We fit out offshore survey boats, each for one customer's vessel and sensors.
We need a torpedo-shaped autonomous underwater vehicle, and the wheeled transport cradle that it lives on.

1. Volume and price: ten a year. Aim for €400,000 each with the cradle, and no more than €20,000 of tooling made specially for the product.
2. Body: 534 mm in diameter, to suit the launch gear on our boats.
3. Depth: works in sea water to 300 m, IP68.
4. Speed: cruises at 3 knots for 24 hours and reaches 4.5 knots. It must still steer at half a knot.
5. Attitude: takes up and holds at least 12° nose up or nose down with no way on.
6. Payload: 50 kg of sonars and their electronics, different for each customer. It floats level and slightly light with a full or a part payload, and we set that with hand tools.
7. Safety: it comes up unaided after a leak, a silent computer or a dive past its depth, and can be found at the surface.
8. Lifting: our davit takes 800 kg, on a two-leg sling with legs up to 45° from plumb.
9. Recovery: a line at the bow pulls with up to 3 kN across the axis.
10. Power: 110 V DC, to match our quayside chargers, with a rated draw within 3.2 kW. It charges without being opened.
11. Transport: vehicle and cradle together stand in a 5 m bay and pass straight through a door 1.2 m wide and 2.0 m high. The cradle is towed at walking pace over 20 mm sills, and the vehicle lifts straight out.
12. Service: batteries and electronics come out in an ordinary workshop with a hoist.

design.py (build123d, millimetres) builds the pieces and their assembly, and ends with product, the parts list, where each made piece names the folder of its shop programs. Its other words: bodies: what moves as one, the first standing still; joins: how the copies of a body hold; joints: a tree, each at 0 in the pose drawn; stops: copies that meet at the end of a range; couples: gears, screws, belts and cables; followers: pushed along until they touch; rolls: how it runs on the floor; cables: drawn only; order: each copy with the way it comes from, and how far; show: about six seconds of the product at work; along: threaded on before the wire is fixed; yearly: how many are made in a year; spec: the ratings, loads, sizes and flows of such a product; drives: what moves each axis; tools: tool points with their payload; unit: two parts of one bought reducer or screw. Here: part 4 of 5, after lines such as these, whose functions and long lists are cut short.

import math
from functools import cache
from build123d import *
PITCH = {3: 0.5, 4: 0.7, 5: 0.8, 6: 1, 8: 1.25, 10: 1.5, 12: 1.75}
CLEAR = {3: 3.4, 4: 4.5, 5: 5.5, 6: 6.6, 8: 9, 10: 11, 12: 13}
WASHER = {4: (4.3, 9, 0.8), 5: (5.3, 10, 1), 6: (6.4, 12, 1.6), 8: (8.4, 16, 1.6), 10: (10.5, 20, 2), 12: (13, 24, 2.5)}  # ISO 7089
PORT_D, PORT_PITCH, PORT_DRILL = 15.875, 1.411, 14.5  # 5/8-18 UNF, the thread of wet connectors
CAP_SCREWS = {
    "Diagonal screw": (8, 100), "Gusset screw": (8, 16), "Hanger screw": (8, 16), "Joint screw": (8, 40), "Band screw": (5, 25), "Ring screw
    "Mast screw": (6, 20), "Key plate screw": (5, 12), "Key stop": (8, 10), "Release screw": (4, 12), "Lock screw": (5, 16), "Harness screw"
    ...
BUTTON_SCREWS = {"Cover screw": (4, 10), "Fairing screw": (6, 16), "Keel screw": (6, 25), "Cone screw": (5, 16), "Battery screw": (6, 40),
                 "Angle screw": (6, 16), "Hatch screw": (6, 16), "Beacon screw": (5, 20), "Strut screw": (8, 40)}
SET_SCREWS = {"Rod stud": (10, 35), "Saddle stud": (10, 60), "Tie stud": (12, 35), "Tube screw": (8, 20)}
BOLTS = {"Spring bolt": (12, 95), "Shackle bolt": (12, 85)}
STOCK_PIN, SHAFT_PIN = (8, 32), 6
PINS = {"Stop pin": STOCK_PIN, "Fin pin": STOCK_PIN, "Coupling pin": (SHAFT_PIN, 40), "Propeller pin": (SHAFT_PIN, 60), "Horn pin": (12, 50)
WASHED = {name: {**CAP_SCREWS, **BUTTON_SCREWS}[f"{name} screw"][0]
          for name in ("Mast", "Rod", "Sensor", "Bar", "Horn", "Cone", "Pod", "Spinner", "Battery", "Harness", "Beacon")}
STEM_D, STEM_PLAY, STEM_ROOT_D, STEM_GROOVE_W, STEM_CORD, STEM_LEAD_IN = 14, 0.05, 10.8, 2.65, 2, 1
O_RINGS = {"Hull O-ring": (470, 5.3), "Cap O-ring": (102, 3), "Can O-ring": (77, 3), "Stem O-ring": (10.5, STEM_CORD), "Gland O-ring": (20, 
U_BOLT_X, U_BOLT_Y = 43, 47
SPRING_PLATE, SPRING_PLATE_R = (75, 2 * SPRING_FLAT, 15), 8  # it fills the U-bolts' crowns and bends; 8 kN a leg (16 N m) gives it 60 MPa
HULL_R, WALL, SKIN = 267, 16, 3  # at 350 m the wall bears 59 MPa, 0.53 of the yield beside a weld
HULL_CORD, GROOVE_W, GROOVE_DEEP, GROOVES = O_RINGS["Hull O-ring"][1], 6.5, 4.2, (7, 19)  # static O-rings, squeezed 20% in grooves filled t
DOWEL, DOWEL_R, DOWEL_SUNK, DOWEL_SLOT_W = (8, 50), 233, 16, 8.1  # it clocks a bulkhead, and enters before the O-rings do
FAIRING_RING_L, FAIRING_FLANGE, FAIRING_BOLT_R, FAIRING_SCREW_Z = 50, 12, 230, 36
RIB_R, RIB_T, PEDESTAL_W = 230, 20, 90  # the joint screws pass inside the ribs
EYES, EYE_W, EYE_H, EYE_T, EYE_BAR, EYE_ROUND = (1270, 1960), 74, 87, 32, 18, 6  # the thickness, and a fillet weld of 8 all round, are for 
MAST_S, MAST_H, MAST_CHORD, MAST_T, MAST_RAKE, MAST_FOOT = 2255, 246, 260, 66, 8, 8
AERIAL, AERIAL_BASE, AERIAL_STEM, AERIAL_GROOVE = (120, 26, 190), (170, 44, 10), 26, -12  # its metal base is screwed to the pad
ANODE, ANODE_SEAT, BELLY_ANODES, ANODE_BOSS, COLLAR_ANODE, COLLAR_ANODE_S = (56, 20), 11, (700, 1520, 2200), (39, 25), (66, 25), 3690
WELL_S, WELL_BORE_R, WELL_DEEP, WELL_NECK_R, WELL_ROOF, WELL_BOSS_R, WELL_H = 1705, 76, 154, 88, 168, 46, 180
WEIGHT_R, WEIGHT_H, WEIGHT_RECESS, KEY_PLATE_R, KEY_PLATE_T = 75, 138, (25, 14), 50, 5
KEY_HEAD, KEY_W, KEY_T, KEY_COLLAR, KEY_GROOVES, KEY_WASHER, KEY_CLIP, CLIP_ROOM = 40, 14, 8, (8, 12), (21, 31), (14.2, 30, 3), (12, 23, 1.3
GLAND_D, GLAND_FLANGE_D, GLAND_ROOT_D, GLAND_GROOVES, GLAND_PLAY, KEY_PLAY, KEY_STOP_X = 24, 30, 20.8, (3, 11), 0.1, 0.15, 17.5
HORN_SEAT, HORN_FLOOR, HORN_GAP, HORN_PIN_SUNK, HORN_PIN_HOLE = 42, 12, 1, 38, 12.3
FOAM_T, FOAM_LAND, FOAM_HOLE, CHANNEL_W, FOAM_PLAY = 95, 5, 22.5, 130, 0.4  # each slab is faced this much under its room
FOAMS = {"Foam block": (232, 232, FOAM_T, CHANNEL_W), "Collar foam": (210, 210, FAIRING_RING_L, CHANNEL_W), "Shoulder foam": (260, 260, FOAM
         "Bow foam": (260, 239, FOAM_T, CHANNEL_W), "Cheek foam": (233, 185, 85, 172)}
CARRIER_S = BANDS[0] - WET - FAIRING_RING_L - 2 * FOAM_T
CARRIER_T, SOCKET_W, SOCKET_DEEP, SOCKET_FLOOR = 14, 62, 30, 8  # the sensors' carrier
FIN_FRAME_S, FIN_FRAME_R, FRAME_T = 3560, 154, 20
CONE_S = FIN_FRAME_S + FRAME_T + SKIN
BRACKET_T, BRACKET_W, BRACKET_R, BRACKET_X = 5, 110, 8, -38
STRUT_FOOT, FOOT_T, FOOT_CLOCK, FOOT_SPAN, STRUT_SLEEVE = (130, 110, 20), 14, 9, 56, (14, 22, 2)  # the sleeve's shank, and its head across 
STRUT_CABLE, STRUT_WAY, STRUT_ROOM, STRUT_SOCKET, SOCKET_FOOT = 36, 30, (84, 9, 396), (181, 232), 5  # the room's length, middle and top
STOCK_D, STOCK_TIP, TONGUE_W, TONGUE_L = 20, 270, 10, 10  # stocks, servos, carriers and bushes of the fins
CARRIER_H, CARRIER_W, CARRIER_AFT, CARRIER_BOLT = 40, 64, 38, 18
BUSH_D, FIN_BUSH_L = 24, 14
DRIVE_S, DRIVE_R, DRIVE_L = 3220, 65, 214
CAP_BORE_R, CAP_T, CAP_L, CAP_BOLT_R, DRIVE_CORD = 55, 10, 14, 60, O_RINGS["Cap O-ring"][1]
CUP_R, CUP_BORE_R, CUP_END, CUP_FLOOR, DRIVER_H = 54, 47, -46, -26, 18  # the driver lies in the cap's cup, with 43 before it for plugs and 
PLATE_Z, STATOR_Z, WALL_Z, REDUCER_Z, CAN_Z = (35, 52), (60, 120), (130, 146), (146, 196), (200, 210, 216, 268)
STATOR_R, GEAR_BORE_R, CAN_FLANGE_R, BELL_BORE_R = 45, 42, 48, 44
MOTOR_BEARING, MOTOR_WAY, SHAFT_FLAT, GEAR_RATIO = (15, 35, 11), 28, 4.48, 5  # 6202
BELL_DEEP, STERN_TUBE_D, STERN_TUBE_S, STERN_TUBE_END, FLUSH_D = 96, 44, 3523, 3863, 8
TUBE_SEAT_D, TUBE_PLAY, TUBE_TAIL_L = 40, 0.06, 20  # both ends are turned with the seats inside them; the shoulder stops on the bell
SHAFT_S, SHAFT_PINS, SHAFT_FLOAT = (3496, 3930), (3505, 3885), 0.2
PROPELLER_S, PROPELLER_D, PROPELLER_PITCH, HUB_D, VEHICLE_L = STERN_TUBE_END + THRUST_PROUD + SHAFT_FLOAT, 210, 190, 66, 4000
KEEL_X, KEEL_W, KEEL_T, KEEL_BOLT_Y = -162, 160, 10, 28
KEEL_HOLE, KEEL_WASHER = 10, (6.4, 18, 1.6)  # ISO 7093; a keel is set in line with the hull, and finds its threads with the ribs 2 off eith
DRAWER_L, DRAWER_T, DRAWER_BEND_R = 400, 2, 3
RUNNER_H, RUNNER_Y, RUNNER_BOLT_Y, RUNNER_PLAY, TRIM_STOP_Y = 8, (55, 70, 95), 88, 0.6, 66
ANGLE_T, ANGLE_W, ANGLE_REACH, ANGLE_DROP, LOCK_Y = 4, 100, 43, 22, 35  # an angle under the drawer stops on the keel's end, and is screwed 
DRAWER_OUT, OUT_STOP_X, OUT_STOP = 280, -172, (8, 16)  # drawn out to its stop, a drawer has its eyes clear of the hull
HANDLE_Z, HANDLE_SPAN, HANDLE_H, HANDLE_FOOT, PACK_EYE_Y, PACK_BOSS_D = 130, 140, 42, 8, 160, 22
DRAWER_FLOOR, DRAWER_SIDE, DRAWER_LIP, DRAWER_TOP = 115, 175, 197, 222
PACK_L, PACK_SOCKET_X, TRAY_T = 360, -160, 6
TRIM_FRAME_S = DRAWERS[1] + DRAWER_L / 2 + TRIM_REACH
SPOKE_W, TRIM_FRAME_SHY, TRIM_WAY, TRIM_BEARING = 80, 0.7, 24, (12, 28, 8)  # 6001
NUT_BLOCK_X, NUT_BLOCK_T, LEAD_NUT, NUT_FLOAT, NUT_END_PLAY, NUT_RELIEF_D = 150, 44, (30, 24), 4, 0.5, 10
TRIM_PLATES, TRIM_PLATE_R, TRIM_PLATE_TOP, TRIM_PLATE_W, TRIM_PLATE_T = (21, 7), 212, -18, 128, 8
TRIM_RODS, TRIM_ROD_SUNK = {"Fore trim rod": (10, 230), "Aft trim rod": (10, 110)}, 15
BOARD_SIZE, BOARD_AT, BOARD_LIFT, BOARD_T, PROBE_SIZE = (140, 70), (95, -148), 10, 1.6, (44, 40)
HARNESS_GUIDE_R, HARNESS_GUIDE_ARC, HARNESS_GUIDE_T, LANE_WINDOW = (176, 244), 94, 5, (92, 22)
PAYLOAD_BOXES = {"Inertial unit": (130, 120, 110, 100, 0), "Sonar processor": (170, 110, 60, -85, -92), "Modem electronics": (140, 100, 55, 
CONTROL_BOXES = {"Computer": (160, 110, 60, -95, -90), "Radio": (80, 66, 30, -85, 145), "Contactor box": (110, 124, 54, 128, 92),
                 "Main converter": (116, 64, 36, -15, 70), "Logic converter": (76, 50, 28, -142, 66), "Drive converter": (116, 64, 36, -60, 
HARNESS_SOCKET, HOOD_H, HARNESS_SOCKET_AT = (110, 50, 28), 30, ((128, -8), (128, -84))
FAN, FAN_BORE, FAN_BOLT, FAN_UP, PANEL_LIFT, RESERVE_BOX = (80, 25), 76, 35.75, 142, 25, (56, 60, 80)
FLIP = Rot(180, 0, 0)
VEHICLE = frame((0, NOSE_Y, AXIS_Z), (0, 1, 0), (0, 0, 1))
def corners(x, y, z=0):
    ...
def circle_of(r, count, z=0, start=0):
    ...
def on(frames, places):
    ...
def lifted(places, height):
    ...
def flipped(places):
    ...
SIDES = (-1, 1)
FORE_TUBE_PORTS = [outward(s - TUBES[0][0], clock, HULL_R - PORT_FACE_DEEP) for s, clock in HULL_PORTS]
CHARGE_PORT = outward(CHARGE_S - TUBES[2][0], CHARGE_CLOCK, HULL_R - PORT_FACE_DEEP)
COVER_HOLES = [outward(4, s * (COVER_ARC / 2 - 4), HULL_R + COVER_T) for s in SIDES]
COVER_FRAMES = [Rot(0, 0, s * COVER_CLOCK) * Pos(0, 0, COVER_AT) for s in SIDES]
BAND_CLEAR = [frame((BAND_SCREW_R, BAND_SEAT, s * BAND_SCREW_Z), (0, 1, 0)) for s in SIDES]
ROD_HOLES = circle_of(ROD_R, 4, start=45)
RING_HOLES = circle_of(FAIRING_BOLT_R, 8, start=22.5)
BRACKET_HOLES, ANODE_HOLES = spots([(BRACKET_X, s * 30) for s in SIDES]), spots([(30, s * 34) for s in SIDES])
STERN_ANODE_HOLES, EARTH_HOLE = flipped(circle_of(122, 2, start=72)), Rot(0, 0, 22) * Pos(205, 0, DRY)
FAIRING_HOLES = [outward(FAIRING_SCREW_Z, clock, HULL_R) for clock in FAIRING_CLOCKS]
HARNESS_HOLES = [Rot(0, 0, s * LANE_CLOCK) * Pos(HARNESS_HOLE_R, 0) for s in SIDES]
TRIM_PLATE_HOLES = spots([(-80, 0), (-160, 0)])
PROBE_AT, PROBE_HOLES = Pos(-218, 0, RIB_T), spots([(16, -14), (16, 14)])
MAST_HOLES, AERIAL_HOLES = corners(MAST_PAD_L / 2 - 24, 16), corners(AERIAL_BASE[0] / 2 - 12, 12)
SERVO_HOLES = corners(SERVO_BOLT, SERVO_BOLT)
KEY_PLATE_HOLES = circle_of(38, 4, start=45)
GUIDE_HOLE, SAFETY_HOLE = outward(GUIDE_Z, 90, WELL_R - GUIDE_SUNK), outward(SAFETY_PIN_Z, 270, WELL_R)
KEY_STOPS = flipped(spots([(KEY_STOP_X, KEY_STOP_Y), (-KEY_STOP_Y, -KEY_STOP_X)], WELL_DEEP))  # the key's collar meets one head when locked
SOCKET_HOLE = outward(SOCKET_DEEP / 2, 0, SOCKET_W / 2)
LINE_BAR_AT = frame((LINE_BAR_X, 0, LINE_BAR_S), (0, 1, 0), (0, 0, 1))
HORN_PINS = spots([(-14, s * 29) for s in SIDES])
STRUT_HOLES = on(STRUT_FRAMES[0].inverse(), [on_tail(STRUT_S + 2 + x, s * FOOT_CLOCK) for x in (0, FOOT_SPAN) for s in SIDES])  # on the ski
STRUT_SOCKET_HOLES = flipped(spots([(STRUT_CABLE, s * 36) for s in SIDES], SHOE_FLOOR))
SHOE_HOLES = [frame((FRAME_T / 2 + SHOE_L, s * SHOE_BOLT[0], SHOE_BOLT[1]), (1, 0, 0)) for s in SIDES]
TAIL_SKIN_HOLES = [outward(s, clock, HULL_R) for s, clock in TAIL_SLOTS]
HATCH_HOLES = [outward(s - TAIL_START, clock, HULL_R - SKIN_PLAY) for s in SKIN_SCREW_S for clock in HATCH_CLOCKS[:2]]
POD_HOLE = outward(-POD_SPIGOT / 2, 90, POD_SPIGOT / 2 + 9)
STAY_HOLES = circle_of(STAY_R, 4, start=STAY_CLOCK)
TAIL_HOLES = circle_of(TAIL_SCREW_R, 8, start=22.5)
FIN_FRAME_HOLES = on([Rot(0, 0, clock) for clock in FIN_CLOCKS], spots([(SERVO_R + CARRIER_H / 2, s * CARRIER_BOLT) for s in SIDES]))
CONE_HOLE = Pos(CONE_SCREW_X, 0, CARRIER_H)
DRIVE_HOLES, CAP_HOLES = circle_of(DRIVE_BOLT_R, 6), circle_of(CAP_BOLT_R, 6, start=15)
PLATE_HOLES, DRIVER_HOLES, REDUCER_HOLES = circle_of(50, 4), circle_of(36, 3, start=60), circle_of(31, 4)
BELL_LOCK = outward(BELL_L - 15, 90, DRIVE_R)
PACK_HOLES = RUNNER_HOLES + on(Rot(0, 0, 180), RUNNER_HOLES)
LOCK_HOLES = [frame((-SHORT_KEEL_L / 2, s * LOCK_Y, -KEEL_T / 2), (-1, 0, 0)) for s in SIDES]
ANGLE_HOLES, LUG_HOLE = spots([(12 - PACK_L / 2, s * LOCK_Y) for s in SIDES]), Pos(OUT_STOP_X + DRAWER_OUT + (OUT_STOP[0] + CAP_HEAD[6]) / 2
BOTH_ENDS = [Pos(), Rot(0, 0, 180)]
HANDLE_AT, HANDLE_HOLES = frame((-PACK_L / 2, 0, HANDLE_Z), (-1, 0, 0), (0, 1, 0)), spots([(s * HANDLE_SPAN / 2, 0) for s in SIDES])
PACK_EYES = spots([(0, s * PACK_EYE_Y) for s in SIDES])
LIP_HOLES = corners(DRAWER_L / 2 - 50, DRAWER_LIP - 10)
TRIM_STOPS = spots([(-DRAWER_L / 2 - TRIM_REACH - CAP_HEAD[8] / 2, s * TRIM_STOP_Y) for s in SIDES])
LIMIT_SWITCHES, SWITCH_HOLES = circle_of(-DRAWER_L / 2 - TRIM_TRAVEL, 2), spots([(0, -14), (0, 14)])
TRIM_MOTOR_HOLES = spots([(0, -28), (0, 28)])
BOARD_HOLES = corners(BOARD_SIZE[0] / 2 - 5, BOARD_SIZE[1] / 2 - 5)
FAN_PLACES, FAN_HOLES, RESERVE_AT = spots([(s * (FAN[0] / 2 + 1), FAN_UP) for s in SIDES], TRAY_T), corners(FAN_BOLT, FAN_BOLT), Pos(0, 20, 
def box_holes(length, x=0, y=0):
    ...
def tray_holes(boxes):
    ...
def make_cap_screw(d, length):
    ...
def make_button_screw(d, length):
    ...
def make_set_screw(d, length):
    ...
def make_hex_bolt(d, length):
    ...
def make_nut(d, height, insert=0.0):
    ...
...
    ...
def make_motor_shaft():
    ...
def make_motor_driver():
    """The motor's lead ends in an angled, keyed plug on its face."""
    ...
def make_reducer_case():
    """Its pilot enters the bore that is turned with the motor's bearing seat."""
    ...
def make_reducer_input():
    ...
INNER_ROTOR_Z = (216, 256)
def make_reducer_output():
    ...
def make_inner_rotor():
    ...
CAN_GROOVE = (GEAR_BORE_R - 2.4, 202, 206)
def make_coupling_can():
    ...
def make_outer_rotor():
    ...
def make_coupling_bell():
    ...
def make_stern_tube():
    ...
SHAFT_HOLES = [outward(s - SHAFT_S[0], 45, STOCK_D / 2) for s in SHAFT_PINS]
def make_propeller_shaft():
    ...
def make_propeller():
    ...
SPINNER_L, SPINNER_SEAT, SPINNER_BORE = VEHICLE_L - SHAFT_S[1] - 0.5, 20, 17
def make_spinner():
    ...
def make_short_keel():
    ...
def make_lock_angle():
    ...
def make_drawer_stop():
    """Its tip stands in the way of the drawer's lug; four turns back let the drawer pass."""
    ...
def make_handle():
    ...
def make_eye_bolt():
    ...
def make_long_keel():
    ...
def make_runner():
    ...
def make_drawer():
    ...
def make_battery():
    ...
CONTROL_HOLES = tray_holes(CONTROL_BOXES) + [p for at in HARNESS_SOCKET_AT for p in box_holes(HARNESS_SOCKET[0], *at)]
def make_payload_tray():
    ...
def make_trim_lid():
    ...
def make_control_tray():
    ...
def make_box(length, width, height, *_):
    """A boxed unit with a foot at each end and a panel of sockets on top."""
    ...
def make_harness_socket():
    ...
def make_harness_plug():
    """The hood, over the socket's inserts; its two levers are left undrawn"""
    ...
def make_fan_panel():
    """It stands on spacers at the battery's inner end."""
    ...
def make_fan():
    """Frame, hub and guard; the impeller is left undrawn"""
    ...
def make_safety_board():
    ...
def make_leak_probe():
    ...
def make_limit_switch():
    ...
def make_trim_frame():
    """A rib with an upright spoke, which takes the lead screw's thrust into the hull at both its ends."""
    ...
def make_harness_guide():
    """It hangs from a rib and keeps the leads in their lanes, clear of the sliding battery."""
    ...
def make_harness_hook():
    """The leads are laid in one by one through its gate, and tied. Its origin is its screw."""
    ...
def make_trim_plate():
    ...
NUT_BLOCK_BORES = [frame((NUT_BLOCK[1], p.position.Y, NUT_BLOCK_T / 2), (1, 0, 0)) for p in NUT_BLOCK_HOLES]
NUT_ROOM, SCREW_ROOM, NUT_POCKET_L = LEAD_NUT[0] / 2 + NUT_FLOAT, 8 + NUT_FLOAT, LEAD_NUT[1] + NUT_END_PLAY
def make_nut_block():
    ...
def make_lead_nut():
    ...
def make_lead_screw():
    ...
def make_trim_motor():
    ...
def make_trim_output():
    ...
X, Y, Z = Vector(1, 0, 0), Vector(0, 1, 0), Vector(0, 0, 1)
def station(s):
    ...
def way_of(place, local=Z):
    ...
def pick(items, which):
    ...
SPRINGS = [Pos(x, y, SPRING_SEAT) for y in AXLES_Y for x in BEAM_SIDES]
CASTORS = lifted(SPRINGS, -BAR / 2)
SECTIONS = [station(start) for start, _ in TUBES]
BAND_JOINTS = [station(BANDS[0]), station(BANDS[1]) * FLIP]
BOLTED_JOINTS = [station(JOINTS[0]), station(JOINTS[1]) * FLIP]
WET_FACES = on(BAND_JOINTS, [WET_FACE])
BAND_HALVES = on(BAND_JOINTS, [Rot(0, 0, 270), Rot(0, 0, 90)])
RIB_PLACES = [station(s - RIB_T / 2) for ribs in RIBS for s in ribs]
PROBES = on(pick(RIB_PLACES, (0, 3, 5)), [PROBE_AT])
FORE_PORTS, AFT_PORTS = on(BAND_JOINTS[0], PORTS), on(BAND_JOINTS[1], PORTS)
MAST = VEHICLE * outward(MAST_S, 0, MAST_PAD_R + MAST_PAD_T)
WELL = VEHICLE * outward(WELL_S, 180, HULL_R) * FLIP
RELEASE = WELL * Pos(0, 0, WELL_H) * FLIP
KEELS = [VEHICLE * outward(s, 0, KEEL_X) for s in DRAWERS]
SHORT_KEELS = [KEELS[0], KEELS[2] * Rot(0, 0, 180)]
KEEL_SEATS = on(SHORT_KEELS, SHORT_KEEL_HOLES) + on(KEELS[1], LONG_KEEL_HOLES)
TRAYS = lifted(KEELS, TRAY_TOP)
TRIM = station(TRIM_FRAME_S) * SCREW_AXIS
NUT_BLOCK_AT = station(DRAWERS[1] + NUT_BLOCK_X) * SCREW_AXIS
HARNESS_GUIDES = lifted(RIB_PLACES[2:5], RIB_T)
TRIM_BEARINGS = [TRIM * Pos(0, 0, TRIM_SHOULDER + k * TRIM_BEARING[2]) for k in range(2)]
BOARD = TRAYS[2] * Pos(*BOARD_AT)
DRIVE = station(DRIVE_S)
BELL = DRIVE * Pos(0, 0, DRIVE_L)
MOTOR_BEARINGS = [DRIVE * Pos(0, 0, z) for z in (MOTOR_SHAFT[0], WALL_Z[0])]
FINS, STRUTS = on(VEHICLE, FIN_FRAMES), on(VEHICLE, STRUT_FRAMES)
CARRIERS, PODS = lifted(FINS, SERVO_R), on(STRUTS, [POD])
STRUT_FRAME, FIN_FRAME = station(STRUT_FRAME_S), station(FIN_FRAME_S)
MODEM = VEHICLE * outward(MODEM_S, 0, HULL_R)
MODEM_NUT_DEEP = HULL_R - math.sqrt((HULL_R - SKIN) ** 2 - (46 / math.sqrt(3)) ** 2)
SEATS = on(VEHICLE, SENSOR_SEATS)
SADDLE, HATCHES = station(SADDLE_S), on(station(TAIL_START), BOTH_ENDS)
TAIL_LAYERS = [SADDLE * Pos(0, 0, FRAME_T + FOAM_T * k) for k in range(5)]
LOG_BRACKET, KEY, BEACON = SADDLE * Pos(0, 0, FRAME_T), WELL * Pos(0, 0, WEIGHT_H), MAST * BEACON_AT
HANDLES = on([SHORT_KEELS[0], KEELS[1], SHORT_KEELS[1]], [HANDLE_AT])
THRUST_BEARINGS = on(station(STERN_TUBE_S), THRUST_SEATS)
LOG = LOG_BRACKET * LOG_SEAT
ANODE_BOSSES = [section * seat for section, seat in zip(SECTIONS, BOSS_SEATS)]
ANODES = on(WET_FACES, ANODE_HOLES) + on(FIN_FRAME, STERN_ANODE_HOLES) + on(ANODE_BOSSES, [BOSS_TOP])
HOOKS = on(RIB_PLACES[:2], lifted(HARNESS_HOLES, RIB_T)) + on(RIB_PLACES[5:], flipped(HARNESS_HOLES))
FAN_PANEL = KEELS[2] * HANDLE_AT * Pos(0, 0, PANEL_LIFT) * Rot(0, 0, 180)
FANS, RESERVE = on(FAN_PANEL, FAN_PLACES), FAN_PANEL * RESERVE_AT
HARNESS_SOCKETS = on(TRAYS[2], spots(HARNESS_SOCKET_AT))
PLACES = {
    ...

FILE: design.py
    "Spring plate": lifted(SPRINGS, SPRING_TOP),
    "U-bolt": on(SPRINGS, [Pos(0, s * U_BOLT_Y, SPRING_TOP + SPRING_PLATE[2]) for s in SIDES]),

    "U-bolt nut": flipped(on(CASTORS, corners(U_BOLT_X, U_BOLT_Y, -10))),
    "Castor plate": CASTORS,
    "Castor fork": CASTORS,
    "Castor brake": CASTORS[2:],
    "Wheel": on(CASTORS, [CASTOR_AXLE]),
    "Tyre": on(CASTORS, [CASTOR_AXLE]),
    "Fore tube": SECTIONS[:1],
    "Middle tube": SECTIONS[1:2],
    "Aft tube": SECTIONS[2:],
    "Band ring": BAND_JOINTS,
    "Spigot ring": BOLTED_JOINTS,
    "Socket ring": BOLTED_JOINTS,
    "Rib": RIB_PLACES,
    "Hull O-ring": on(BAND_JOINTS + BOLTED_JOINTS, [Pos(0, 0, z + GROOVE_W / 2) for z in GROOVES]),
    "Joint screw": on(BOLTED_JOINTS, JOINT_SEATS),
    "Joint cover": on(BOLTED_JOINTS, COVER_FRAMES),
    "Cover screw": on(on(BOLTED_JOINTS, COVER_FRAMES), COVER_HOLES),
    "Bulkhead": BAND_JOINTS,
    "Dowel": on(BAND_JOINTS, lifted([DOWEL_HOLE], -DOWEL_SUNK)),
    "Band half": BAND_HALVES,
    "Band screw": on(BAND_HALVES, BAND_CLEAR),
    "Fairing ring": WET_FACES,
    "Ring screw": on(WET_FACES, lifted(RING_HOLES, FAIRING_FLANGE)),
    "Fairing screw": on(WET_FACES[0], FAIRING_HOLES) + on(VEHICLE, TAIL_SKIN_HOLES),
    "Connector": pick(FORE_PORTS, (4, 6, 7, 9, 11)) + AFT_PORTS[1:2] + AFT_PORTS[3:] + [DRIVE * Pos(0, 0, CUP_END) * FLIP],
    "Blank plug": pick(FORE_PORTS, (2, 3, 5, 8, 10)),
    "Relief valve": FORE_PORTS[:1],
    "Water probe": FORE_PORTS[1:2],
    "Depth switch": AFT_PORTS[2:3],
    "Arming switch": AFT_PORTS[:1],
    "Pinger": WET_FACES[1:],
    "Vacuum port": on(SECTIONS[0], FORE_TUBE_PORTS[:1]),
    "Key switch": on(SECTIONS[0], FORE_TUBE_PORTS[1:]),
    "Charging socket": [SECTIONS[2] * CHARGE_PORT],
    "Anode boss": ANODE_BOSSES,
    "Anode": ANODES,
    "Anode screw": lifted(ANODES, ANODE_SEAT),
    "Collar anode": [station(COLLAR_ANODE_S)],
    "Lifting eye": [station(s) * Pos(HULL_R, 0, 0) for s in EYES],
    "Mast pad": [MAST],
    "Mast": [MAST],
    "Aerial": [MAST],
    "Aerial screw": lifted(on(MAST, AERIAL_HOLES), AERIAL_BASE[2]),
    "Beacon": [BEACON],
    "Beacon screw": lifted([BEACON * BEACON_HOLE], BEACON_WALL),
    "Mast O-ring": lifted([MAST], -0.8),
    "Mast screw": lifted(on(MAST, MAST_HOLES), MAST_FOOT),
    "Well": [WELL],
    "Weight": [WELL],
    "Key plate": lifted([WELL], WEIGHT_H),
    "Key plate screw": lifted(on(WELL, KEY_PLATE_HOLES), WEIGHT_H + KEY_PLATE_T),
    "Guide screw": [WELL * GUIDE_HOLE],
    "Safety pin": [WELL * SAFETY_HOLE],
    "Release key": [KEY],
    "Key gland": lifted([WELL], WELL_DEEP),
    "Gland O-ring": [WELL * Pos(0, 0, WELL_DEEP + z + STEM_GROOVE_W / 2) for z in GLAND_GROOVES],
    "Key washer": lifted([WELL], WELL_H - KEY_WASHER[2]),
    "Key clip": lifted([KEY], CLIP_Z),
    "Key stop": on(WELL, KEY_STOPS),
    "Stem O-ring": [stem * Pos(0, 0, z + STEM_GROOVE_W / 2) for stem, z in zip((KEY, KEY, MAST), (*KEY_GROOVES, AERIAL_GROOVE))],
    "Release servo": [RELEASE],
    "Release output": [RELEASE],
    "Release O-ring": lifted([RELEASE], -0.8),
    "Release screw": flipped(lifted(on(RELEASE, SERVO_HOLES), -6)),
    "Short keel": SHORT_KEELS,
    "Long keel": KEELS[1:2],
    "Keel washer": KEEL_SEATS,
    "Keel screw": lifted(KEEL_SEATS, KEEL_WASHER[2]),
    "Drawer": KEELS,
    "Runner": on(KEELS, BOTH_ENDS),
    "Battery": KEELS,
    "Battery screw": on(KEELS, flipped(lifted(PACK_HOLES, -KEEL_T - RUNNER_H))),
    "Lock angle": SHORT_KEELS,
    "Angle screw": on(SHORT_KEELS, flipped(lifted(ANGLE_HOLES, RUNNER_H - ANGLE_T))),
    "Lock screw": lifted(on(SHORT_KEELS, LOCK_HOLES), ANGLE_T),
    "Drawer lug": on(SHORT_KEELS, flipped(lifted([LUG_HOLE], RUNNER_H))),
    "Drawer stop": on(SHORT_KEELS, [Pos(OUT_STOP_X, 0, -KEEL_T) * FLIP]),
    "Handle": HANDLES,
    "Handle screw": lifted(on(HANDLES, HANDLE_HOLES), HANDLE_FOOT),
    "Eye bolt": on(TRAYS, PACK_EYES),
    "Payload tray": TRAYS[:1],
    "Trim lid": TRAYS[1:2],
    "Control tray": TRAYS[2:],
    "Tray screw": on(KEELS, flipped(lifted(LIP_HOLES, DRAWER_TOP - DRAWER_T))),
    **{name: [TRAYS[0] * Pos(*size[3:])] for name, size in PAYLOAD_BOXES.items()},
    **{name: [TRAYS[2] * Pos(*size[3:])] for name, size in CONTROL_BOXES.items()},
    "Harness socket": HARNESS_SOCKETS,
    "Harness plug": lifted(HARNESS_SOCKETS, HARNESS_SOCKET[2]),
    "Panel spacer": on(FAN_PANEL, lifted(HANDLE_HOLES, -PANEL_LIFT)),
    "Fan panel": [FAN_PANEL],
    "Panel screw": on(FAN_PANEL, lifted(HANDLE_HOLES, TRAY_T)),
    "Fan": FANS,
    "Fan screw": on(FANS, lifted(FAN_HOLES, FAN[1])),
    "Reserve battery": [RESERVE],
    "Box screw": lifted(on(TRAYS[0], tray_holes(PAYLOAD_BOXES)) + on(TRAYS[2], CONTROL_HOLES) + on(RESERVE, box_holes(RESERVE_BOX[0])), 4),
    "Safety board": lifted([BOARD], BOARD_LIFT),
    "Board spacer": on(BOARD, BOARD_HOLES),
    "Board screw": lifted(on(BOARD, BOARD_HOLES), BOARD_LIFT + BOARD_T),
    "Leak probe": PROBES,
    "Probe screw": lifted(on(PROBES, PROBE_HOLES), BOARD_T),
    "Harness guide": HARNESS_GUIDES,
    "Harness hook": [hook if way_of(hook, Y).Z > 0 else hook * Pos(0, 0, HARNESS_GUIDE_T) * FLIP for hook in HOOKS],  # gates uphill
    "Harness screw": lifted(on(HARNESS_GUIDES, HARNESS_HOLES) + HOOKS, HARNESS_GUIDE_T),
    "Earth screw": on(RIB_PLACES[0], flipped(HARNESS_HOLES[1:])) + on(RIB_PLACES[6], lifted(HARNESS_HOLES, RIB_T)) + on(BAND_JOINTS, [EARTH_HOLE]),
    "Trim plate": [face * Pos(0, 0, TRIM_PLATE_T * k) for face, count in zip(WET_FACES, TRIM_PLATES) for k in range(count)],
    **{name: on(face, lifted(TRIM_PLATE_HOLES, length - TRIM_ROD_SUNK)) for face, (name, (_, length)) in zip(WET_FACES, TRIM_RODS.items())},
    "Trim nut": [p for face, count in zip(WET_FACES, TRIM_PLATES) for p in on(face, lifted(TRIM_PLATE_HOLES, TRIM_PLATE_T * count))],
    "Trim frame": [station(TRIM_FRAME_S)],
    "Trim bearing outer": TRIM_BEARINGS,
    "Trim bearing inner": TRIM_BEARINGS,
    "Lead screw": [TRIM],
    "Lead screw nut": lifted([TRIM], RIB_T),
    "Trim motor": lifted([TRIM], RIB_T),
    "Trim output": lifted([TRIM], RIB_T),
    "Trim motor screw": lifted(on(TRIM, TRIM_MOTOR_HOLES), RIB_T + 6),
    "Nut block": [NUT_BLOCK_AT],
    "Block screw": on(NUT_BLOCK_AT, NUT_BLOCK_BORES),
    "Lead nut": lifted([NUT_BLOCK_AT], (NUT_BLOCK_T - NUT_POCKET_L) / 2),
    "Trim stop": on(KEELS[1], TRIM_STOPS),
    "Limit switch": on(KEELS[1], LIMIT_SWITCHES),
    "Switch screw": lifted(on(on(KEELS[1], LIMIT_SWITCHES), SWITCH_HOLES), 3),
    "Rod stud": lifted(on(WET_FACES, ROD_HOLES) + on(STRUT_FRAME, lifted(STAY_HOLES, FRAME_T)), 20),
    "Tie stud": lifted(WET_FACES[:1], 18),
    "Nose rod": on(WET_FACES[0], ROD_HOLES),
    "Saddle rod": on(WET_FACES[1], ROD_HOLES),
    "Saddle stud": on(SADDLE, lifted(ROD_HOLES, (FRAME_T + SET_SCREWS["Saddle stud"][1]) / 2)),
    "Saddle frame": [SADDLE],
    "Tail rod": on(SADDLE, lifted(ROD_HOLES, FRAME_T)),
    "Tie rod": WET_FACES[:1],
    "Collar foam": on(WET_FACES, BOTH_ENDS),
    "Shoulder foam": on(lifted(WET_FACES, FAIRING_RING_L) + TAIL_LAYERS[:2], BOTH_ENDS),
    "Bow foam": on(lifted(WET_FACES[:1], FAIRING_RING_L + FOAM_T), BOTH_ENDS),
    "Cheek foam": on(station(CARRIER_S - CARRIER_T) * FLIP, BOTH_ENDS),
    "Foam block": on(TAIL_LAYERS[2:], BOTH_ENDS),
    "Rod screw": on(station(CARRIER_S - CARRIER_T), flipped(ROD_HOLES)),
    "Frame screw": lifted(on(STRUT_FRAME, ROD_HOLES) + on(FIN_FRAME, STAY_HOLES), FRAME_T),
    "Sensor carrier": [VEHICLE],
    "Sounder": SEATS[:1],
    "Lamp": SEATS[2:3],
    "Camera": SEATS[3:],
    "Sensor screw": on(SEATS, [SOCKET_HOLE]),
    "Sonar": SEATS[1:2],
    "Line bar": [VEHICLE * LINE_BAR_AT],
    "Bar screw": on(VEHICLE, BAR_SEATS),
    "Nose fairing": [VEHICLE],
    "Modem": [MODEM],
    "Modem nut": [MODEM * Pos(0, 0, -MODEM_NUT_DEEP) * FLIP * Rot(0, 0, 90)],
    "Horn": [VEHICLE],
    "Horn pin": on(station(-HORN_PIN_SUNK), HORN_PINS),
    "Horn screw": [station(-HORN_SEAT - HORN_FLOOR) * FLIP],
    "Log bracket": [LOG_BRACKET],
    "Bracket screw": lifted(on(LOG_BRACKET, BRACKET_HOLES), BRACKET_T),
    "Doppler log": [LOG],
    "Log screw": lifted(on(LOG, LOG_HOLES), BRACKET_T),
    "Strut frame": [STRUT_FRAME],
    "Stay": lifted(on(STRUT_FRAME, STAY_HOLES), FRAME_T),
    "Fin frame": [FIN_FRAME],
    "Tail fairing": [VEHICLE],
    "Hatch": HATCHES,
    "Hatch screw": on(HATCHES, HATCH_HOLES),
    "Tail screw": on(station(CONE_S), TAIL_HOLES),
    "Tail cone": [VEHICLE],
    "Cone screw": on(CARRIERS, lifted([CONE_HOLE], 7)),
    "Fin carrier": CARRIERS,
    "Carrier screw": on(FIN_FRAME, flipped(FIN_FRAME_HOLES)),
    "Fin bush": on(CARRIERS, [Pos(0, 0, FIN_BUSH_L) * FLIP, Pos(0, 0, CARRIER_H - FIN_BUSH_L)]),
    "Fin servo": CARRIERS,
    "Fin output": CARRIERS,
    "Servo screw": lifted(on(CARRIERS, SERVO_HOLES), CARRIER_H),
    "Stock": FINS,
    "Stop pin": on(FINS, lifted(STOCK_HOLES[:1], -(STOCK_D + STOCK_PIN[1]) / 2)),
    "Fin": FINS,
    "Fin pin": on(FINS, lifted(STOCK_HOLES[1:], -(STOCK_D + STOCK_PIN[1]) / 2)),
    "Strut": STRUTS,
    "Strut shoe": on(STRUT_FRAME, circle_of(0, 4)),
    "Shoe screw": on(STRUTS, SHOE_HOLES),
    "Strut socket": STRUTS,
    "Thruster plug": on(STRUTS, [Pos(STRUT_CABLE, 0, STRUT_SOCKET[1])]),
    "Socket screw": lifted(on(STRUTS, STRUT_SOCKET_HOLES), SOCKET_FOOT),
    "Strut sleeve": on(STRUTS, STRUT_HOLES),
    "Strut screw": lifted(on(STRUTS, STRUT_HOLES), FOOT_T + STRUT_SLEEVE[2]),
    "Thruster": PODS,
    "Thruster propeller": PODS,
    "Pod screw": on(PODS, [POD_HOLE]),
    "Drive housing": [DRIVE],
    "Drive cap": [DRIVE],
    "Cap O-ring": lifted([DRIVE], sum(CAP_GROOVE[1:]) / 2),
    "Cap screw": on(DRIVE, flipped(lifted(CAP_HOLES, -CAP_T))),
    "Motor driver": lifted([DRIVE], CUP_FLOOR),
    "Driver screw": lifted(on(DRIVE, DRIVER_HOLES), CUP_FLOOR + DRIVER_H),
    "Bearing plate": [DRIVE],
    "Plate screw": on(DRIVE, flipped(lifted(PLATE_HOLES, PLATE_Z[0]))),
    "Motor bearing outer": MOTOR_BEARINGS,
    "Motor bearing inner": MOTOR_BEARINGS,
    "Stator": lifted([DRIVE], STATOR_Z[0]),
    "Rotor": lifted([DRIVE], STATOR_Z[0] + 2),
    "Motor shaft": [DRIVE],
    "Reducer case": [DRIVE],
    "Reducer input": [DRIVE],
    "Reducer output": [DRIVE],
    "Reducer screw": on(DRIVE, flipped(lifted(REDUCER_HOLES, WALL_Z[0]))),
    "Inner rotor": [DRIVE],
    "Rotor screw": lifted([DRIVE], INNER_ROTOR_Z[1]),
    "Coupling can": [DRIVE],
    "Can O-ring": lifted([DRIVE], sum(CAN_GROOVE[1:]) / 2),
    "Outer rotor": [DRIVE],
    "Coupling bell": [BELL],
    "Drive screw": lifted(on(FIN_FRAME, DRIVE_HOLES), FRAME_T),
    "Stern tube": [station(STERN_TUBE_S)],
    "Tube screw": on(BELL, lifted([BELL_LOCK], (TUBE_SEAT_D - TUBE_PLAY) / 2 + SET_SCREWS["Tube screw"][1] - DRIVE_R)),
    "Shaft bush": on(THRUST_BEARINGS, [Pos(0, 0, -1) * FLIP * Rot(0, 0, 90)]),
    "Thrust bearing outer": THRUST_BEARINGS,
    "Thrust bearing inner": THRUST_BEARINGS,
    "Propeller shaft": [station(SHAFT_S[0])],
    "Coupling pin": on(station(SHAFT_S[0]), lifted(SHAFT_HOLES[:1], -STOCK_D / 2 - 20)),
    "Propeller pin": on(station(SHAFT_S[0]), lifted(SHAFT_HOLES[1:], -STOCK_D / 2 - 30)),
    "Propeller": [station(PROPELLER_S)],
    "Spinner": [station(SHAFT_S[1] + 0.5)],
    "Spinner screw": [station(SHAFT_S[1] + 0.5 + SPINNER_SEAT)],
}
PLACES |= {f"{name} washer": PLACES[f"{name} screw"] for name in WASHED}
PLACES |= {f"{name} screw": lifted(PLACES[f"{name} screw"], WASHER[d][2]) for name, d in WASHED.items()}


def copies(name, piece):
    return [place * piece for place in PLACES[name]]


if __name__ == "__main__":
    assembly = Compound(children=[
        *copies("Beam", make_beam()),  # Beam
        *copies("End bar", make_end_bar()),  # End bar
        *copies("Crossbar", make_crossbar()),  # Crossbar
        *copies("Front post", make_front_post()),  # Front post
        *copies("Post", make_post()),  # Post
        *copies("Rail", make_rail()),  # Rail
        *copies("Top bar", make_top_bar()),  # Top bar
        *copies("Axle bar", make_axle_bar()),  # Axle bar
        *copies("Diagonal", make_diagonal()),  # Diagonal
        *copies("Diagonal screw", make_cap_screw(*CAP_SCREWS["Diagonal screw"])),  # Diagonal screw
        *copies("Pad", make_pad()),  # Pad
        *copies("Rub strip", make_rub_strip()),  # Rub strip
        *copies("End cap", make_end_cap()),  # End cap
        *copies("Gusset", make_gusset()),  # Gusset
        *copies("Gusset screw", make_cap_screw(*CAP_SCREWS["Gusset screw"])),  # Gusset screw
        *copies("T-nut", make_t_nut()),  # T-nut
        *copies("Hanger", make_hanger()),  # Hanger
        *copies("Hanger screw", make_cap_screw(*CAP_SCREWS["Hanger screw"])),  # Hanger screw
        *copies("Leaf spring", make_leaf_spring()),  # Leaf spring
        *copies("Shackle", make_shackle()),  # Shackle
        *copies("Shackle bush", make_shackle_bush()),  # Shackle bush
        *copies("Spring bolt", make_hex_bolt(*BOLTS["Spring bolt"])),  # Spring bolt
        *copies("Shackle bolt", make_hex_bolt(*BOLTS["Shackle bolt"])),  # Shackle bolt
        *copies("Spring nut", make_nut(12, 10.8, 3.6)),  # Spring nut
        *copies("Spring plate", make_spring_plate()),  # Spring plate
        *copies("U-bolt", make_u_bolt()),  # U-bolt
        *copies("U-bolt nut", make_nut(10, 8.4, 3)),  # U-bolt nut
        *copies("Castor plate", make_castor_plate()),  # Castor plate
        *copies("Castor fork", make_castor_fork()),  # Castor fork
        *copies("Castor brake", make_castor_brake()),  # Castor brake
        *copies("Wheel", make_wheel()),  # Wheel
        *copies("Tyre", make_tyre()),  # Tyre
        *copies("Fore tube", make_fore_tube()),  # Fore tube
        *copies("Middle tube", make_middle_tube()),  # Middle tube
        *copies("Aft tube", make_aft_tube()),  # Aft tube
        *copies("Band ring", make_band_ring()),  # Band ring
        *copies("Spigot ring", make_spigot_ring()),  # Spigot ring
        *copies("Socket ring", make_socket_ring()),  # Socket ring
        *copies("Rib", make_rib()),  # Rib
        *copies("Hull O-ring", make_o_ring(2 * GROOVE_R, HULL_CORD)),  # Hull O-ring
        *copies("Joint screw", make_cap_screw(*CAP_SCREWS["Joint screw"])),  # Joint screw
        *copies("Joint cover", make_joint_cover()),  # Joint cover
        *copies("Cover screw", make_button_screw(*BUTTON_SCREWS["Cover screw"])),  # Cover screw
        *copies("Bulkhead", make_bulkhead()),  # Bulkhead
        *copies("Dowel", make_dowel(*DOWEL)),  # Dowel
        *copies("Band half", make_band_half()),  # Band half
        *copies("Band screw", make_cap_screw(*CAP_SCREWS["Band screw"])),  # Band screw
        *copies("Fairing ring", make_fairing_ring()),  # Fairing ring
        *copies("Ring screw", make_cap_screw(*CAP_SCREWS["Ring screw"])),  # Ring screw
        *copies("Fairing screw", make_button_screw(*BUTTON_SCREWS["Fairing screw"])),  # Fairing screw
        *copies("Connector", make_connector()),  # Connector
        *copies("Blank plug", make_port_fitting(26, 8)),  # Blank plug
        *copies("Relief valve", make_port_fitting(26, 24)),  # Relief valve
        *copies("Water probe", make_port_fitting(28, 30)),  # Water probe
        *copies("Depth switch", make_port_fitting(26, 20)),  # Depth switch
        *copies("Arming switch", make_port_fitting(26, 16)),  # Arming switch
        *copies("Pinger", make_pinger()),  # Pinger
        *copies("Vacuum port", make_port_fitting(38, 14)),  # Vacuum port
        *copies("Key switch", make_port_fitting(24, 4)),  # Key switch
        *copies("Charging socket", make_port_fitting(32, 14)),  # Charging socket
        *copies("Anode boss", make_anode_boss()),  # Anode boss
        *copies("Anode", make_anode()),  # Anode
        *copies("Anode screw", make_cap_screw(*CAP_SCREWS["Anode screw"])),  # Anode screw
        *copies("Collar anode", make_sleeve(STERN_TUBE_D, *COLLAR_ANODE)),  # Collar anode
        *copies("Lifting eye", make_lifting_eye()),  # Lifting eye
        *copies("Mast pad", make_mast_pad()),  # Mast pad
        *copies("Mast", make_mast()),  # Mast
        *copies("Aerial", make_aerial()),  # Aerial
        *copies("Aerial screw", make_cap_screw(*CAP_SCREWS["Aerial screw"])),  # Aerial screw
        *copies("Beacon", make_beacon()),  # Beacon
        *copies("Beacon screw", make_button_screw(*BUTTON_SCREWS["Beacon screw"])),  # Beacon screw
        *copies("Mast O-ring", make_o_ring(*MAST_SEAL)),  # Mast O-ring
        *copies("Mast screw", make_cap_screw(*CAP_SCREWS["Mast screw"])),  # Mast screw
        *copies("Well", make_well()),  # Well
        *copies("Weight", make_weight()),  # Weight
        *copies("Key plate", make_key_plate()),  # Key plate
        *copies("Key plate screw", make_cap_screw(*CAP_SCREWS["Key plate screw"])),  # Key plate screw
        *copies("Guide screw", make_cap_screw(*CAP_SCREWS["Guide screw"])),  # Guide screw
        *copies("Safety pin", make_safety_pin()),  # Safety pin
        *copies("Release key", make_release_key()),  # Release key
        *copies("Key gland", make_key_gland()),  # Key gland
        *copies("Gland O-ring", make_o_ring(GLAND_ROOT_D, STEM_CORD)),  # Gland O-ring
        *copies("Key washer", make_key_washer()),  # Key washer
        *copies("Key clip", make_clip(*KEY_CLIP)),  # Key clip
        *copies("Key stop", make_cap_screw(*CAP_SCREWS["Key stop"])),  # Key stop
        *copies("Stem O-ring", make_o_ring(STEM_ROOT_D, STEM_CORD)),  # Stem O-ring
        *copies("Release servo", make_servo_case(CLEAR[4])),  # Release servo
        *copies("Release output", make_servo_output(CLIP_ROOM)),  # Release output
        *copies("Release O-ring", make_o_ring(*RELEASE_SEAL)),  # Release O-ring
        *copies("Release screw", make_cap_screw(*CAP_SCREWS["Release screw"])),  # Release screw
        *copies("Short keel", make_short_keel()),  # Short keel
        *copies("Long keel", make_long_keel()),  # Long keel
        *copies("Keel washer", make_sleeve(*KEEL_WASHER)),  # Keel washer
        *copies("Keel screw", make_button_screw(*BUTTON_SCREWS["Keel screw"])),  # Keel screw
        *copies("Drawer", make_drawer()),  # Drawer
        *copies("Runner", make_runner()),  # Runner
        *copies("Battery", make_battery()),  # Battery
        *copies("Battery screw", make_button_screw(*BUTTON_SCREWS["Battery screw"])),  # Battery screw
        *copies("Lock screw", make_cap_screw(*CAP_SCREWS["Lock screw"])),  # Lock screw
        *copies("Lock angle", make_lock_angle()),  # Lock angle
        *copies("Angle screw", make_button_screw(*BUTTON_SCREWS["Angle screw"])),  # Angle screw
        *copies("Drawer lug", make_cap_screw(*CAP_SCREWS["Drawer lug"])),  # Drawer lug
        *copies("Drawer stop", make_drawer_stop()),  # Drawer stop
        *copies("Handle", make_handle()),  # Handle
        *copies("Handle screw", make_cap_screw(*CAP_SCREWS["Handle screw"])),  # Handle screw
        *copies("Eye bolt", make_eye_bolt()),  # Eye bolt
        *copies("Payload tray", make_payload_tray()),  # Payload tray
        *copies("Trim lid", make_trim_lid()),  # Trim lid
        *copies("Control tray", make_control_tray()),  # Control tray
        *copies("Tray screw", make_cap_screw(*CAP_SCREWS["Tray screw"])),  # Tray screw

        *copies("Inertial unit", make_box(*PAYLOAD_BOXES["Inertial unit"])),  # Inertial unit
        *copies("Sonar processor", make_box(*PAYLOAD_BOXES["Sonar processor"])),  # Sonar processor
        *copies("Modem electronics", make_box(*PAYLOAD_BOXES["Modem electronics"])),  # Modem electronics
        *copies("Computer", make_box(*CONTROL_BOXES["Computer"])),  # Computer
        *copies("Radio", make_box(*CONTROL_BOXES["Radio"])),  # Radio
        *copies("Reserve battery", make_box(*RESERVE_BOX)),  # Reserve battery
        *copies("Contactor box", make_box(*CONTROL_BOXES["Contactor box"])),  # Contactor box
        *copies("Main converter", make_box(*CONTROL_BOXES["Main converter"])),  # Main converter
        *copies("Logic converter", make_box(*CONTROL_BOXES["Logic converter"])),  # Logic converter
        *copies("Drive converter", make_box(*CONTROL_BOXES["Drive converter"])),  # Drive converter
        *copies("Harness socket", make_harness_socket()),  # Harness socket
        *copies("Harness plug", make_harness_plug()),  # Harness plug
        *copies("Panel spacer", make_sleeve(6.4, 20, PANEL_LIFT)),  # Panel spacer
        *copies("Fan panel", make_fan_panel()),  # Fan panel
        *copies("Panel screw", make_cap_screw(*CAP_SCREWS["Panel screw"])),  # Panel screw
        *copies("Fan", make_fan()),  # Fan
        *copies("Fan screw", make_cap_screw(*CAP_SCREWS["Fan screw"])),  # Fan screw
        *copies("Box screw", make_cap_screw(*CAP_SCREWS["Box screw"])),  # Box screw
        *copies("Safety board", make_safety_board()),  # Safety board
        *copies("Board spacer", make_sleeve(3.2, 6, BOARD_LIFT)),  # Board spacer
        *copies("Board screw", make_cap_screw(*CAP_SCREWS["Board screw"])),  # Board screw
        *copies("Leak probe", make_leak_probe()),  # Leak probe
        *copies("Probe screw", make_cap_screw(*CAP_SCREWS["Probe screw"])),  # Probe screw
        *copies("Harness guide", make_harness_guide()),  # Harness guide
        *copies("Harness hook", make_harness_hook()),  # Harness hook
        *copies("Harness screw", make_cap_screw(*CAP_SCREWS["Harness screw"])),  # Harness screw
        *copies("Earth screw", make_cap_screw(*CAP_SCREWS["Earth screw"])),  # Earth screw
        *copies("Trim plate", make_trim_plate()),  # Trim plate
        *copies("Fore trim rod", make_threaded_rod(*TRIM_RODS["Fore trim rod"])),  # Fore trim rod
        *copies("Aft trim rod", make_threaded_rod(*TRIM_RODS["Aft trim rod"])),  # Aft trim rod
        *copies("Trim nut", make_nut(10, 8.4, 3)),  # Trim nut
        *copies("Trim frame", make_trim_frame()),  # Trim frame
        *copies("Trim bearing outer", make_bearing_ring(TRIM_BEARING, False)),  # Trim bearing outer
        *copies("Trim bearing inner", make_bearing_ring(TRIM_BEARING, True)),  # Trim bearing inner
        *copies("Lead screw", make_lead_screw()),  # Lead screw
        *copies("Lead screw nut", make_nut(12, 6)),  # Lead screw nut
        *copies("Trim motor", make_trim_motor()),  # Trim motor
        *copies("Trim output", make_trim_output()),  # Trim output
        *copies("Trim motor screw", make_cap_screw(*CAP_SCREWS["Trim motor screw"])),  # Trim motor screw
        *copies("Nut block", make_nut_block()),  # Nut block
        *copies("Block screw", make_cap_screw(*CAP_SCREWS["Block screw"])),  # Block screw
        *copies("Lead nut", make_lead_nut()),  # Lead nut
        *copies("Trim stop", make_cap_screw(*CAP_SCREWS["Trim stop"])),  # Trim stop
        *copies("Limit switch", make_limit_switch()),  # Limit switch
        *copies("Switch screw", make_cap_screw(*CAP_SCREWS["Switch screw"])),  # Switch screw
        *copies("Rod stud", make_set_screw(*SET_SCREWS["Rod stud"])),  # Rod stud
        *copies("Tie stud", make_set_screw(*SET_SCREWS["Tie stud"])),  # Tie stud
        *copies("Nose rod", make_nose_rod()),  # Nose rod
        *copies("Saddle rod", make_saddle_rod()),  # Saddle rod
        *copies("Saddle stud", make_set_screw(*SET_SCREWS["Saddle stud"])),  # Saddle stud
        *copies("Saddle frame", make_saddle_frame()),  # Saddle frame
        *copies("Tail rod", make_tail_rod()),  # Tail rod
        *copies("Tie rod", make_tie_rod()),  # Tie rod
        *copies("Collar foam", make_collar_foam()),  # Collar foam
        *copies("Shoulder foam", make_shoulder_foam()),  # Shoulder foam
        *copies("Bow foam", make_bow_foam()),  # Bow foam
        *copies("Cheek foam", make_cheek_foam()),  # Cheek foam
        *copies("Foam block", make_foam_block()),  # Foam block
        *copies("Rod screw", make_cap_screw(*CAP_SCREWS["Rod screw"])),  # Rod screw
        *copies("Frame screw", make_cap_screw(*CAP_SCREWS["Frame screw"])),  # Frame screw
        *copies("Sensor carrier", make_sensor_carrier()),  # Sensor carrier
        *copies("Sounder", make_sounder()),  # Sounder
        *copies("Lamp", make_lamp()),  # Lamp
        *copies("Camera", make_camera()),  # Camera
        *copies("Sensor screw", make_cap_screw(*CAP_SCREWS["Sensor screw"])),  # Sensor screw
        *copies("Sonar", make_sonar()),  # Sonar
        *copies("Line bar", make_line_bar()),  # Line bar
        *copies("Bar screw", make_cap_screw(*CAP_SCREWS["Bar screw"])),  # Bar screw
        *copies("Nose fairing", make_nose_fairing()),  # Nose fairing
        *copies("Modem", make_modem()),  # Modem
        *copies("Modem nut", make_modem_nut()),  # Modem nut
        *copies("Horn", make_horn()),  # Horn
        *copies("Horn pin", make_grooved_pin(*PINS["Horn pin"])),  # Horn pin
        *copies("Horn screw", make_cap_screw(*CAP_SCREWS["Horn screw"])),  # Horn screw
        *copies("Log bracket", make_log_bracket()),  # Log bracket
        *copies("Bracket screw", make_cap_screw(*CAP_SCREWS["Bracket screw"])),  # Bracket screw
        *copies("Doppler log", make_doppler_log()),  # Doppler log
        *copies("Log screw", make_cap_screw(*CAP_SCREWS["Log screw"])),  # Log screw
        *copies("Strut frame", make_strut_frame()),  # Strut frame
        *copies("Stay", make_stay()),  # Stay
        *copies("Fin frame", make_fin_frame()),  # Fin frame
        *copies("Tail fairing", make_tail_fairing()),  # Tail fairing
        *copies("Hatch", make_hatch()),  # Hatch
        *copies("Hatch screw", make_button_screw(*BUTTON_SCREWS["Hatch screw"])),  # Hatch screw
        *copies("Tail screw", make_cap_screw(*CAP_SCREWS["Tail screw"])),  # Tail screw
        *copies("Tail cone", make_tail_cone()),  # Tail cone
        *copies("Cone screw", make_button_screw(*BUTTON_SCREWS["Cone screw"])),  # Cone screw
        *copies("Fin carrier", make_fin_carrier()),  # Fin carrier
        *copies("Carrier screw", make_cap_screw(*CAP_SCREWS["Carrier screw"])),  # Carrier screw
        *copies("Fin bush", make_fin_bush()),  # Fin bush
        *copies("Fin servo", make_servo_case(4)),  # Fin servo
        *copies("Fin output", make_servo_output()),  # Fin output
        *copies("Servo screw", make_cap_screw(*CAP_SCREWS["Servo screw"])),  # Servo screw
        *copies("Stock", make_stock()),  # Stock
        *copies("Stop pin", make_grooved_pin(*PINS["Stop pin"])),  # Stop pin
        *copies("Fin", make_fin()),  # Fin
        *copies("Fin pin", make_grooved_pin(*PINS["Fin pin"])),  # Fin pin
        *copies("Strut", make_strut()),  # Strut
        *copies("Strut shoe", make_strut_shoe()),  # Strut shoe
        *copies("Shoe screw", make_cap_screw(*CAP_SCREWS["Shoe screw"])),  # Shoe screw
        *copies("Strut sleeve", make_strut_sleeve()),  # Strut sleeve
        *copies("Strut socket", make_strut_socket()),  # Strut socket
        *copies("Socket screw", make_cap_screw(*CAP_SCREWS["Socket screw"])),  # Socket screw
        *copies("Strut screw", make_button_screw(*BUTTON_SCREWS["Strut screw"])),  # Strut screw
        *copies("Thruster", make_thruster()),  # Thruster
        *copies("Thruster plug", make_thruster_plug()),  # Thruster plug
        *copies("Thruster propeller", make_thruster_propeller()),  # Thruster propeller
        *copies("Pod screw", make_cap_screw(*CAP_SCREWS["Pod screw"])),  # Pod screw
        *copies("Drive housing", make_drive_housing()),  # Drive housing
        *copies("Drive cap", make_drive_cap()),  # Drive cap
        *copies("Cap O-ring", make_o_ring(2 * CAP_GROOVE[0], DRIVE_CORD)),  # Cap O-ring
        *copies("Cap screw", make_cap_screw(*CAP_SCREWS["Cap screw"])),  # Cap screw
        *copies("Motor driver", make_motor_driver()),  # Motor driver
        *copies("Driver screw", make_cap_screw(*CAP_SCREWS["Driver screw"])),  # Driver screw
        *copies("Bearing plate", make_bearing_plate()),  # Bearing plate
        *copies("Plate screw", make_cap_screw(*CAP_SCREWS["Plate screw"])),  # Plate screw
        *copies("Motor bearing outer", make_bearing_ring(MOTOR_BEARING, False)),  # Motor bearing outer
        *copies("Motor bearing inner", make_bearing_ring(MOTOR_BEARING, True)),  # Motor bearing inner
        *copies("Stator", make_sleeve(52, 2 * STATOR_R - 0.06, STATOR_Z[1] - STATOR_Z[0])),  # Stator
        *copies("Rotor", make_sleeve(20, 50, STATOR_Z[1] - STATOR_Z[0] - 4)),  # Rotor
        *copies("Motor shaft", make_motor_shaft()),  # Motor shaft
        *copies("Reducer case", make_reducer_case()),  # Reducer case
        *copies("Reducer input", make_reducer_input()),  # Reducer input
        *copies("Reducer output", make_reducer_output()),  # Reducer output
        *copies("Reducer screw", make_cap_screw(*CAP_SCREWS["Reducer screw"])),  # Reducer screw
        *copies("Inner rotor", make_inner_rotor()),  # Inner rotor
        *copies("Rotor screw", make_cap_screw(*CAP_SCREWS["Rotor screw"])),  # Rotor screw
        *copies("Coupling can", make_coupling_can()),  # Coupling can
        *copies("Can O-ring", make_o_ring(2 * CAN_GROOVE[0], DRIVE_CORD)),  # Can O-ring
        *copies("Outer rotor", make_outer_rotor()),  # Outer rotor
        *copies("Coupling bell", make_coupling_bell()),  # Coupling bell
        *copies("Drive screw", make_cap_screw(*CAP_SCREWS["Drive screw"])),  # Drive screw
        *copies("Stern tube", make_stern_tube()),  # Stern tube
        *copies("Tube screw", make_set_screw(*SET_SCREWS["Tube screw"])),  # Tube screw
        *copies("Shaft bush", make_shaft_bush()),  # Shaft bush
        *copies("Thrust bearing outer", make_thrust_ring(False)),  # Thrust bearing outer
        *copies("Thrust bearing inner", make_thrust_ring(True)),  # Thrust bearing inner
        *copies("Propeller shaft", make_propeller_shaft()),  # Propeller shaft
        *copies("Coupling pin", make_grooved_pin(*PINS["Coupling pin"])),  # Coupling pin
        *copies("Propeller pin", make_grooved_pin(*PINS["Propeller pin"])),  # Propeller pin
        *copies("Propeller", make_propeller()),  # Propeller
        *copies("Spinner", make_spinner()),  # Spinner
        *copies("Spinner screw", make_cap_screw(*CAP_SCREWS["Spinner screw"])),  # Spinner screw
        *copies("Mast washer", make_sleeve(*WASHER[WASHED["Mast"]])),  # Mast washer
        *copies("Rod washer", make_sleeve(*WASHER[WASHED["Rod"]])),  # Rod washer
        *copies("Sensor washer", make_sleeve(*WASHER[WASHED["Sensor"]])),  # Sensor washer
        *copies("Bar washer", make_sleeve(*WASHER[WASHED["Bar"]])),  # Bar washer
        *copies("Beacon washer", make_sleeve(*WASHER[WASHED["Beacon"]])),  # Beacon washer
        *copies("Horn washer", make_sleeve(*WASHER[WASHED["Horn"]])),  # Horn washer
        *copies("Cone washer", make_sleeve(*WASHER[WASHED["Cone"]])),  # Cone washer
        *copies("Pod washer", make_sleeve(*WASHER[WASHED["Pod"]])),  # Pod washer
        *copies("Spinner washer", make_sleeve(*WASHER[WASHED["Spinner"]])),  # Spinner washer
        *copies("Battery washer", make_sleeve(*WASHER[WASHED["Battery"]])),  # Battery washer
        *copies("Harness washer", make_sleeve(*WASHER[WASHED["Harness"]])),  # Harness washer
    ])


# ================================================================ the product
def names(name, which=None):
    return [f"{name}-{k + 1}" for k in (range(len(PLACES[name])) if which is None else which)]


def every(*kinds):
    return [copy for kind in kinds for copy in names(kind)]


def xyz(vector):
    return [round(v, 4) + 0.0 for v in vector]


def made(material, finish, *kinds):
    return {kind: {"folder": kind.lower().replace(" ", "_"), "material": material, "finish": finish} for kind in kinds}


def bought(what, material, finish, grams=None, threads=()):
    return {"bought": what, "material": material, "finish": finish, **({"grams": grams} if grams else {}), **({"threads": list(threads)} if threads else {})}


def threads(places, d, depth, male=False, pitch=None):
    return [{"male": male, "d": d, "pitch": pitch or PITCH[d], "from": xyz(p.position), "to": xyz((p * Pos(0, 0, -depth)).position)} for p in places]


def port_thread(length):
    return threads([Pos()], PORT_D, length, True, PORT_PITCH)


ALU, MARINE, EXTRUDED, STAINLESS, STEEL = "aluminium 6061-T6", "aluminium 5052-H32", "aluminium 6063-T6", "stainless steel 316", "mild steel S235"
ORANGE, BLACK = "#ee5a10 paint", "black plastic"
CASTOR = "swivel castor, 370 x 76 treaded wheel, 600 kg"
FIN_SERVO = "oil-filled, pressure-compensated brushless servo 24 V 40 W, 150:1 planetary, 12-bit absolute encoder, CAN, 15 N m, tapped flange, 500 m"
RELEASE_SERVO = "quarter-turn actuator 24 V 40 W, runs from 15 V, 150:1 planetary, 15 N m, with open and close leads and two end switches, plain flange"
THRUST_RACES = "full-ceramic thrust ball bearing 51104, silicon nitride with PEEK cage, runs in sea water"
THRUSTER = "ducted thruster 110 V 300 W with driver and magnetic coupling, 500 m"
MOTOR = "frameless brushless motor 90 x 60, 110 V 1.5 kW, 2.1 N m at 7000 rpm, Hall sensors"
REDUCER = "planetary reducer 80 mm, 5:1, 30 N m, with 28 pilot and floating sun"
COUPLING = "magnetic coupling, 8 poles, 14 N m, with titanium can"
LEAD_SCREW = "lead screw Tr16 x 4 with machined end and square bronze nut"
HARNESS_CONNECTOR = "modular connector with keyed hood and locking levers, 300 V, 40 A power, signal, Ethernet and coaxial inserts"
TRIM_MOTOR = "planetary gear motor 24 V 15 W, 30:1, 2 N m, with CAN driver, two limit switch inputs, multi-turn absolute encoder and hollow output"
BOXED = {
    "Inertial unit": ("fibre-gyro inertial navigation unit 24 V 15 W", 4200), "Sonar processor": ("sonar and video processor 24 V 30 W with fused outlets and serial ports", 2000),
    "Modem electronics": ("acoustic modem electronics 24 V 20 W", 1200), "Computer": ("fanless mission computer 12 V 25 W with CAN and Ethernet", 1500),
    "Radio": ("satellite receiver and radio modem 12 V 5 W", 250), "Reserve battery": ("LiFePO4 reserve battery 19.2 V 1.5 Ah with charger, protection and thermistor", 360),
    "Contactor box": ("contactor box 110 V 50 A with fuses, shunt, precharge, charging diode and insulation monitor, 24 V coil", 1300),
    "Main converter": ("isolated converter 110 V to 24 V 400 W with fused outlets and CAN hub", 600), "Logic converter": ("isolated converter 110 V to 12 V 100 W", 250),
    "Drive converter": ("isolated converter 110 V to 24 V 400 W with fused outlets and CAN hub", 600),
}
PIECES = {
    **made(EXTRUDED, "aluminium", "Beam", "End bar", "Crossbar", "Front post", "Post", "Rail", "Top bar", "Axle bar", "Diagonal"),
    **made("rubber EPDM", "#3f9b3a plastic", "Pad"),
    **made("rubber EPDM", "black rubber", "Rub strip"),
    **made(STEEL, "zinc steel", "Hanger", "Shackle", "Spring plate", "Trim plate"),
    **made(ALU, ORANGE, "Fore tube", "Middle tube", "Aft tube", "Band ring", "Spigot ring", "Socket ring", "Lifting eye", "Mast pad", "Well", "Rib", "Trim frame", "Anode boss"),
    **made(ALU, "aluminium", "Band half", "Bulkhead", "Fairing ring", "Nose rod", "Tail rod", "Stay", "Saddle rod", "Strut frame", "Fin frame", "Fin carrier", "Short keel", "Long keel",
           "Payload tray", "Trim lid", "Control tray", "Nut block", "Drive housing", "Drive cap", "Bearing plate", "Coupling bell", "Stern tube", "Saddle frame", "Line bar",
           "Strut shoe", "Fan panel"),
    **made(MARINE, ORANGE, "Nose fairing", "Tail fairing", "Hatch"),
    **made(MARINE, "aluminium", "Log bracket"),
    **made(STAINLESS, "stainless steel", "Joint cover", "Key plate", "Release key", "Tie rod", "Stock", "Propeller shaft", "Motor shaft", "Drawer", "Lock angle"),
    **made(STEEL, "dark grey paint", "Weight"),
    **made("acetal (POM)", BLACK, "Fin bush", "Shaft bush", "Runner", "Spinner", "Shackle bush", "Harness guide", "Harness hook", "Key gland", "Key washer"),
    **made("PA12", ORANGE, "Fin", "Strut", "Tail cone"),
    **made("PA12", "#dcdcd6 plastic", "Mast"),
    **made(ALU, "#ebe6cf paint", "Horn"),
    **made("PA12", BLACK, "Sensor carrier"),
    **made("foam", "#e6dfc4 plastic", *FOAMS),  # rigid closed-cell buoyancy foam of 250 kg/m3, rated for 500 m
    **made("FR4", "green plastic", "Safety board", "Leak probe"),
    **{name: {"bought": f"{standard} M{d}x{length}", "finish": "stainless steel"}
       for standard, sizes in (("ISO4762", CAP_SCREWS), ("ISO7380", BUTTON_SCREWS), ("ISO4026", SET_SCREWS)) for name, (d, length) in sizes.items()},
    **{f"{name} washer": {"bought": f"ISO7089 M{d}", "finish": "stainless steel"} for name, d in WASHED.items()},
    **{name: bought(f"centre-grooved pin {d} x {length}, cold-drawn A4, to ISO 8742", STAINLESS, "stainless steel") for name, (d, length) in PINS.items()},
    **{name: {"bought": f"ISO4017 M{d}x{length}"} for name, (d, length) in BOLTS.items()},
    **{name: bought(what, "aluminium A380", "dark grey paint", grams) for name, (what, grams) in BOXED.items()},
    **{f"{place} bearing {ring}": {"bought": size} for place, size in (("Trim", "BEARING 6001"), ("Motor", "BEARING 6202")) for ring in ("outer", "inner")},
    "Spring nut": {"bought": "ISO7040 M12"},
    "U-bolt nut": {"bought": "ISO7040 M10"},
    "Lead screw nut": {"bought": "ISO4035 M12"},
    "Trim nut": {"bought": "ISO7040 M10", "finish": "stainless steel"},
    **{name: {"bought": f"ROD M{d}x{length}", "finish": "stainless steel"} for name, (d, length) in TRIM_RODS.items()},
    "Dowel": {"bought": "ISO2338 {}x{}".format(*DOWEL), "finish": "stainless steel"},
    "Key clip": {"bought": f"DIN6799 {KEY_CLIP[0]}"},
    **{name: {"bought": f"ORING {inside:g}x{cord:g}", "material": "rubber NBR"} for name, (inside, cord) in O_RINGS.items()},
    "Mast O-ring": {"bought": "ORING {}x{}".format(*MAST_SEAL), "material": "rubber NBR"},
    "Release O-ring": {"bought": "ORING {}x{}".format(*RELEASE_SEAL), "material": "rubber NBR"},
    "Gusset": bought("die-cast corner bracket 80 x 80, 40 series", "aluminium A380", "#b9b7b0 paint"),
    "T-nut": bought("T-slot nut M8, 40 series", STEEL, "zinc steel", threads=threads([Pos(0, 0, -1)], 8, 9)),
    "End cap": bought("profile end cap 80 x 80 with ribbed pegs", "PA6", BLACK),
    "Leaf spring": bought("trailer leaf spring 760 x 56, four leaves, 350 kg", "spring steel", "#3c3d30 paint"),
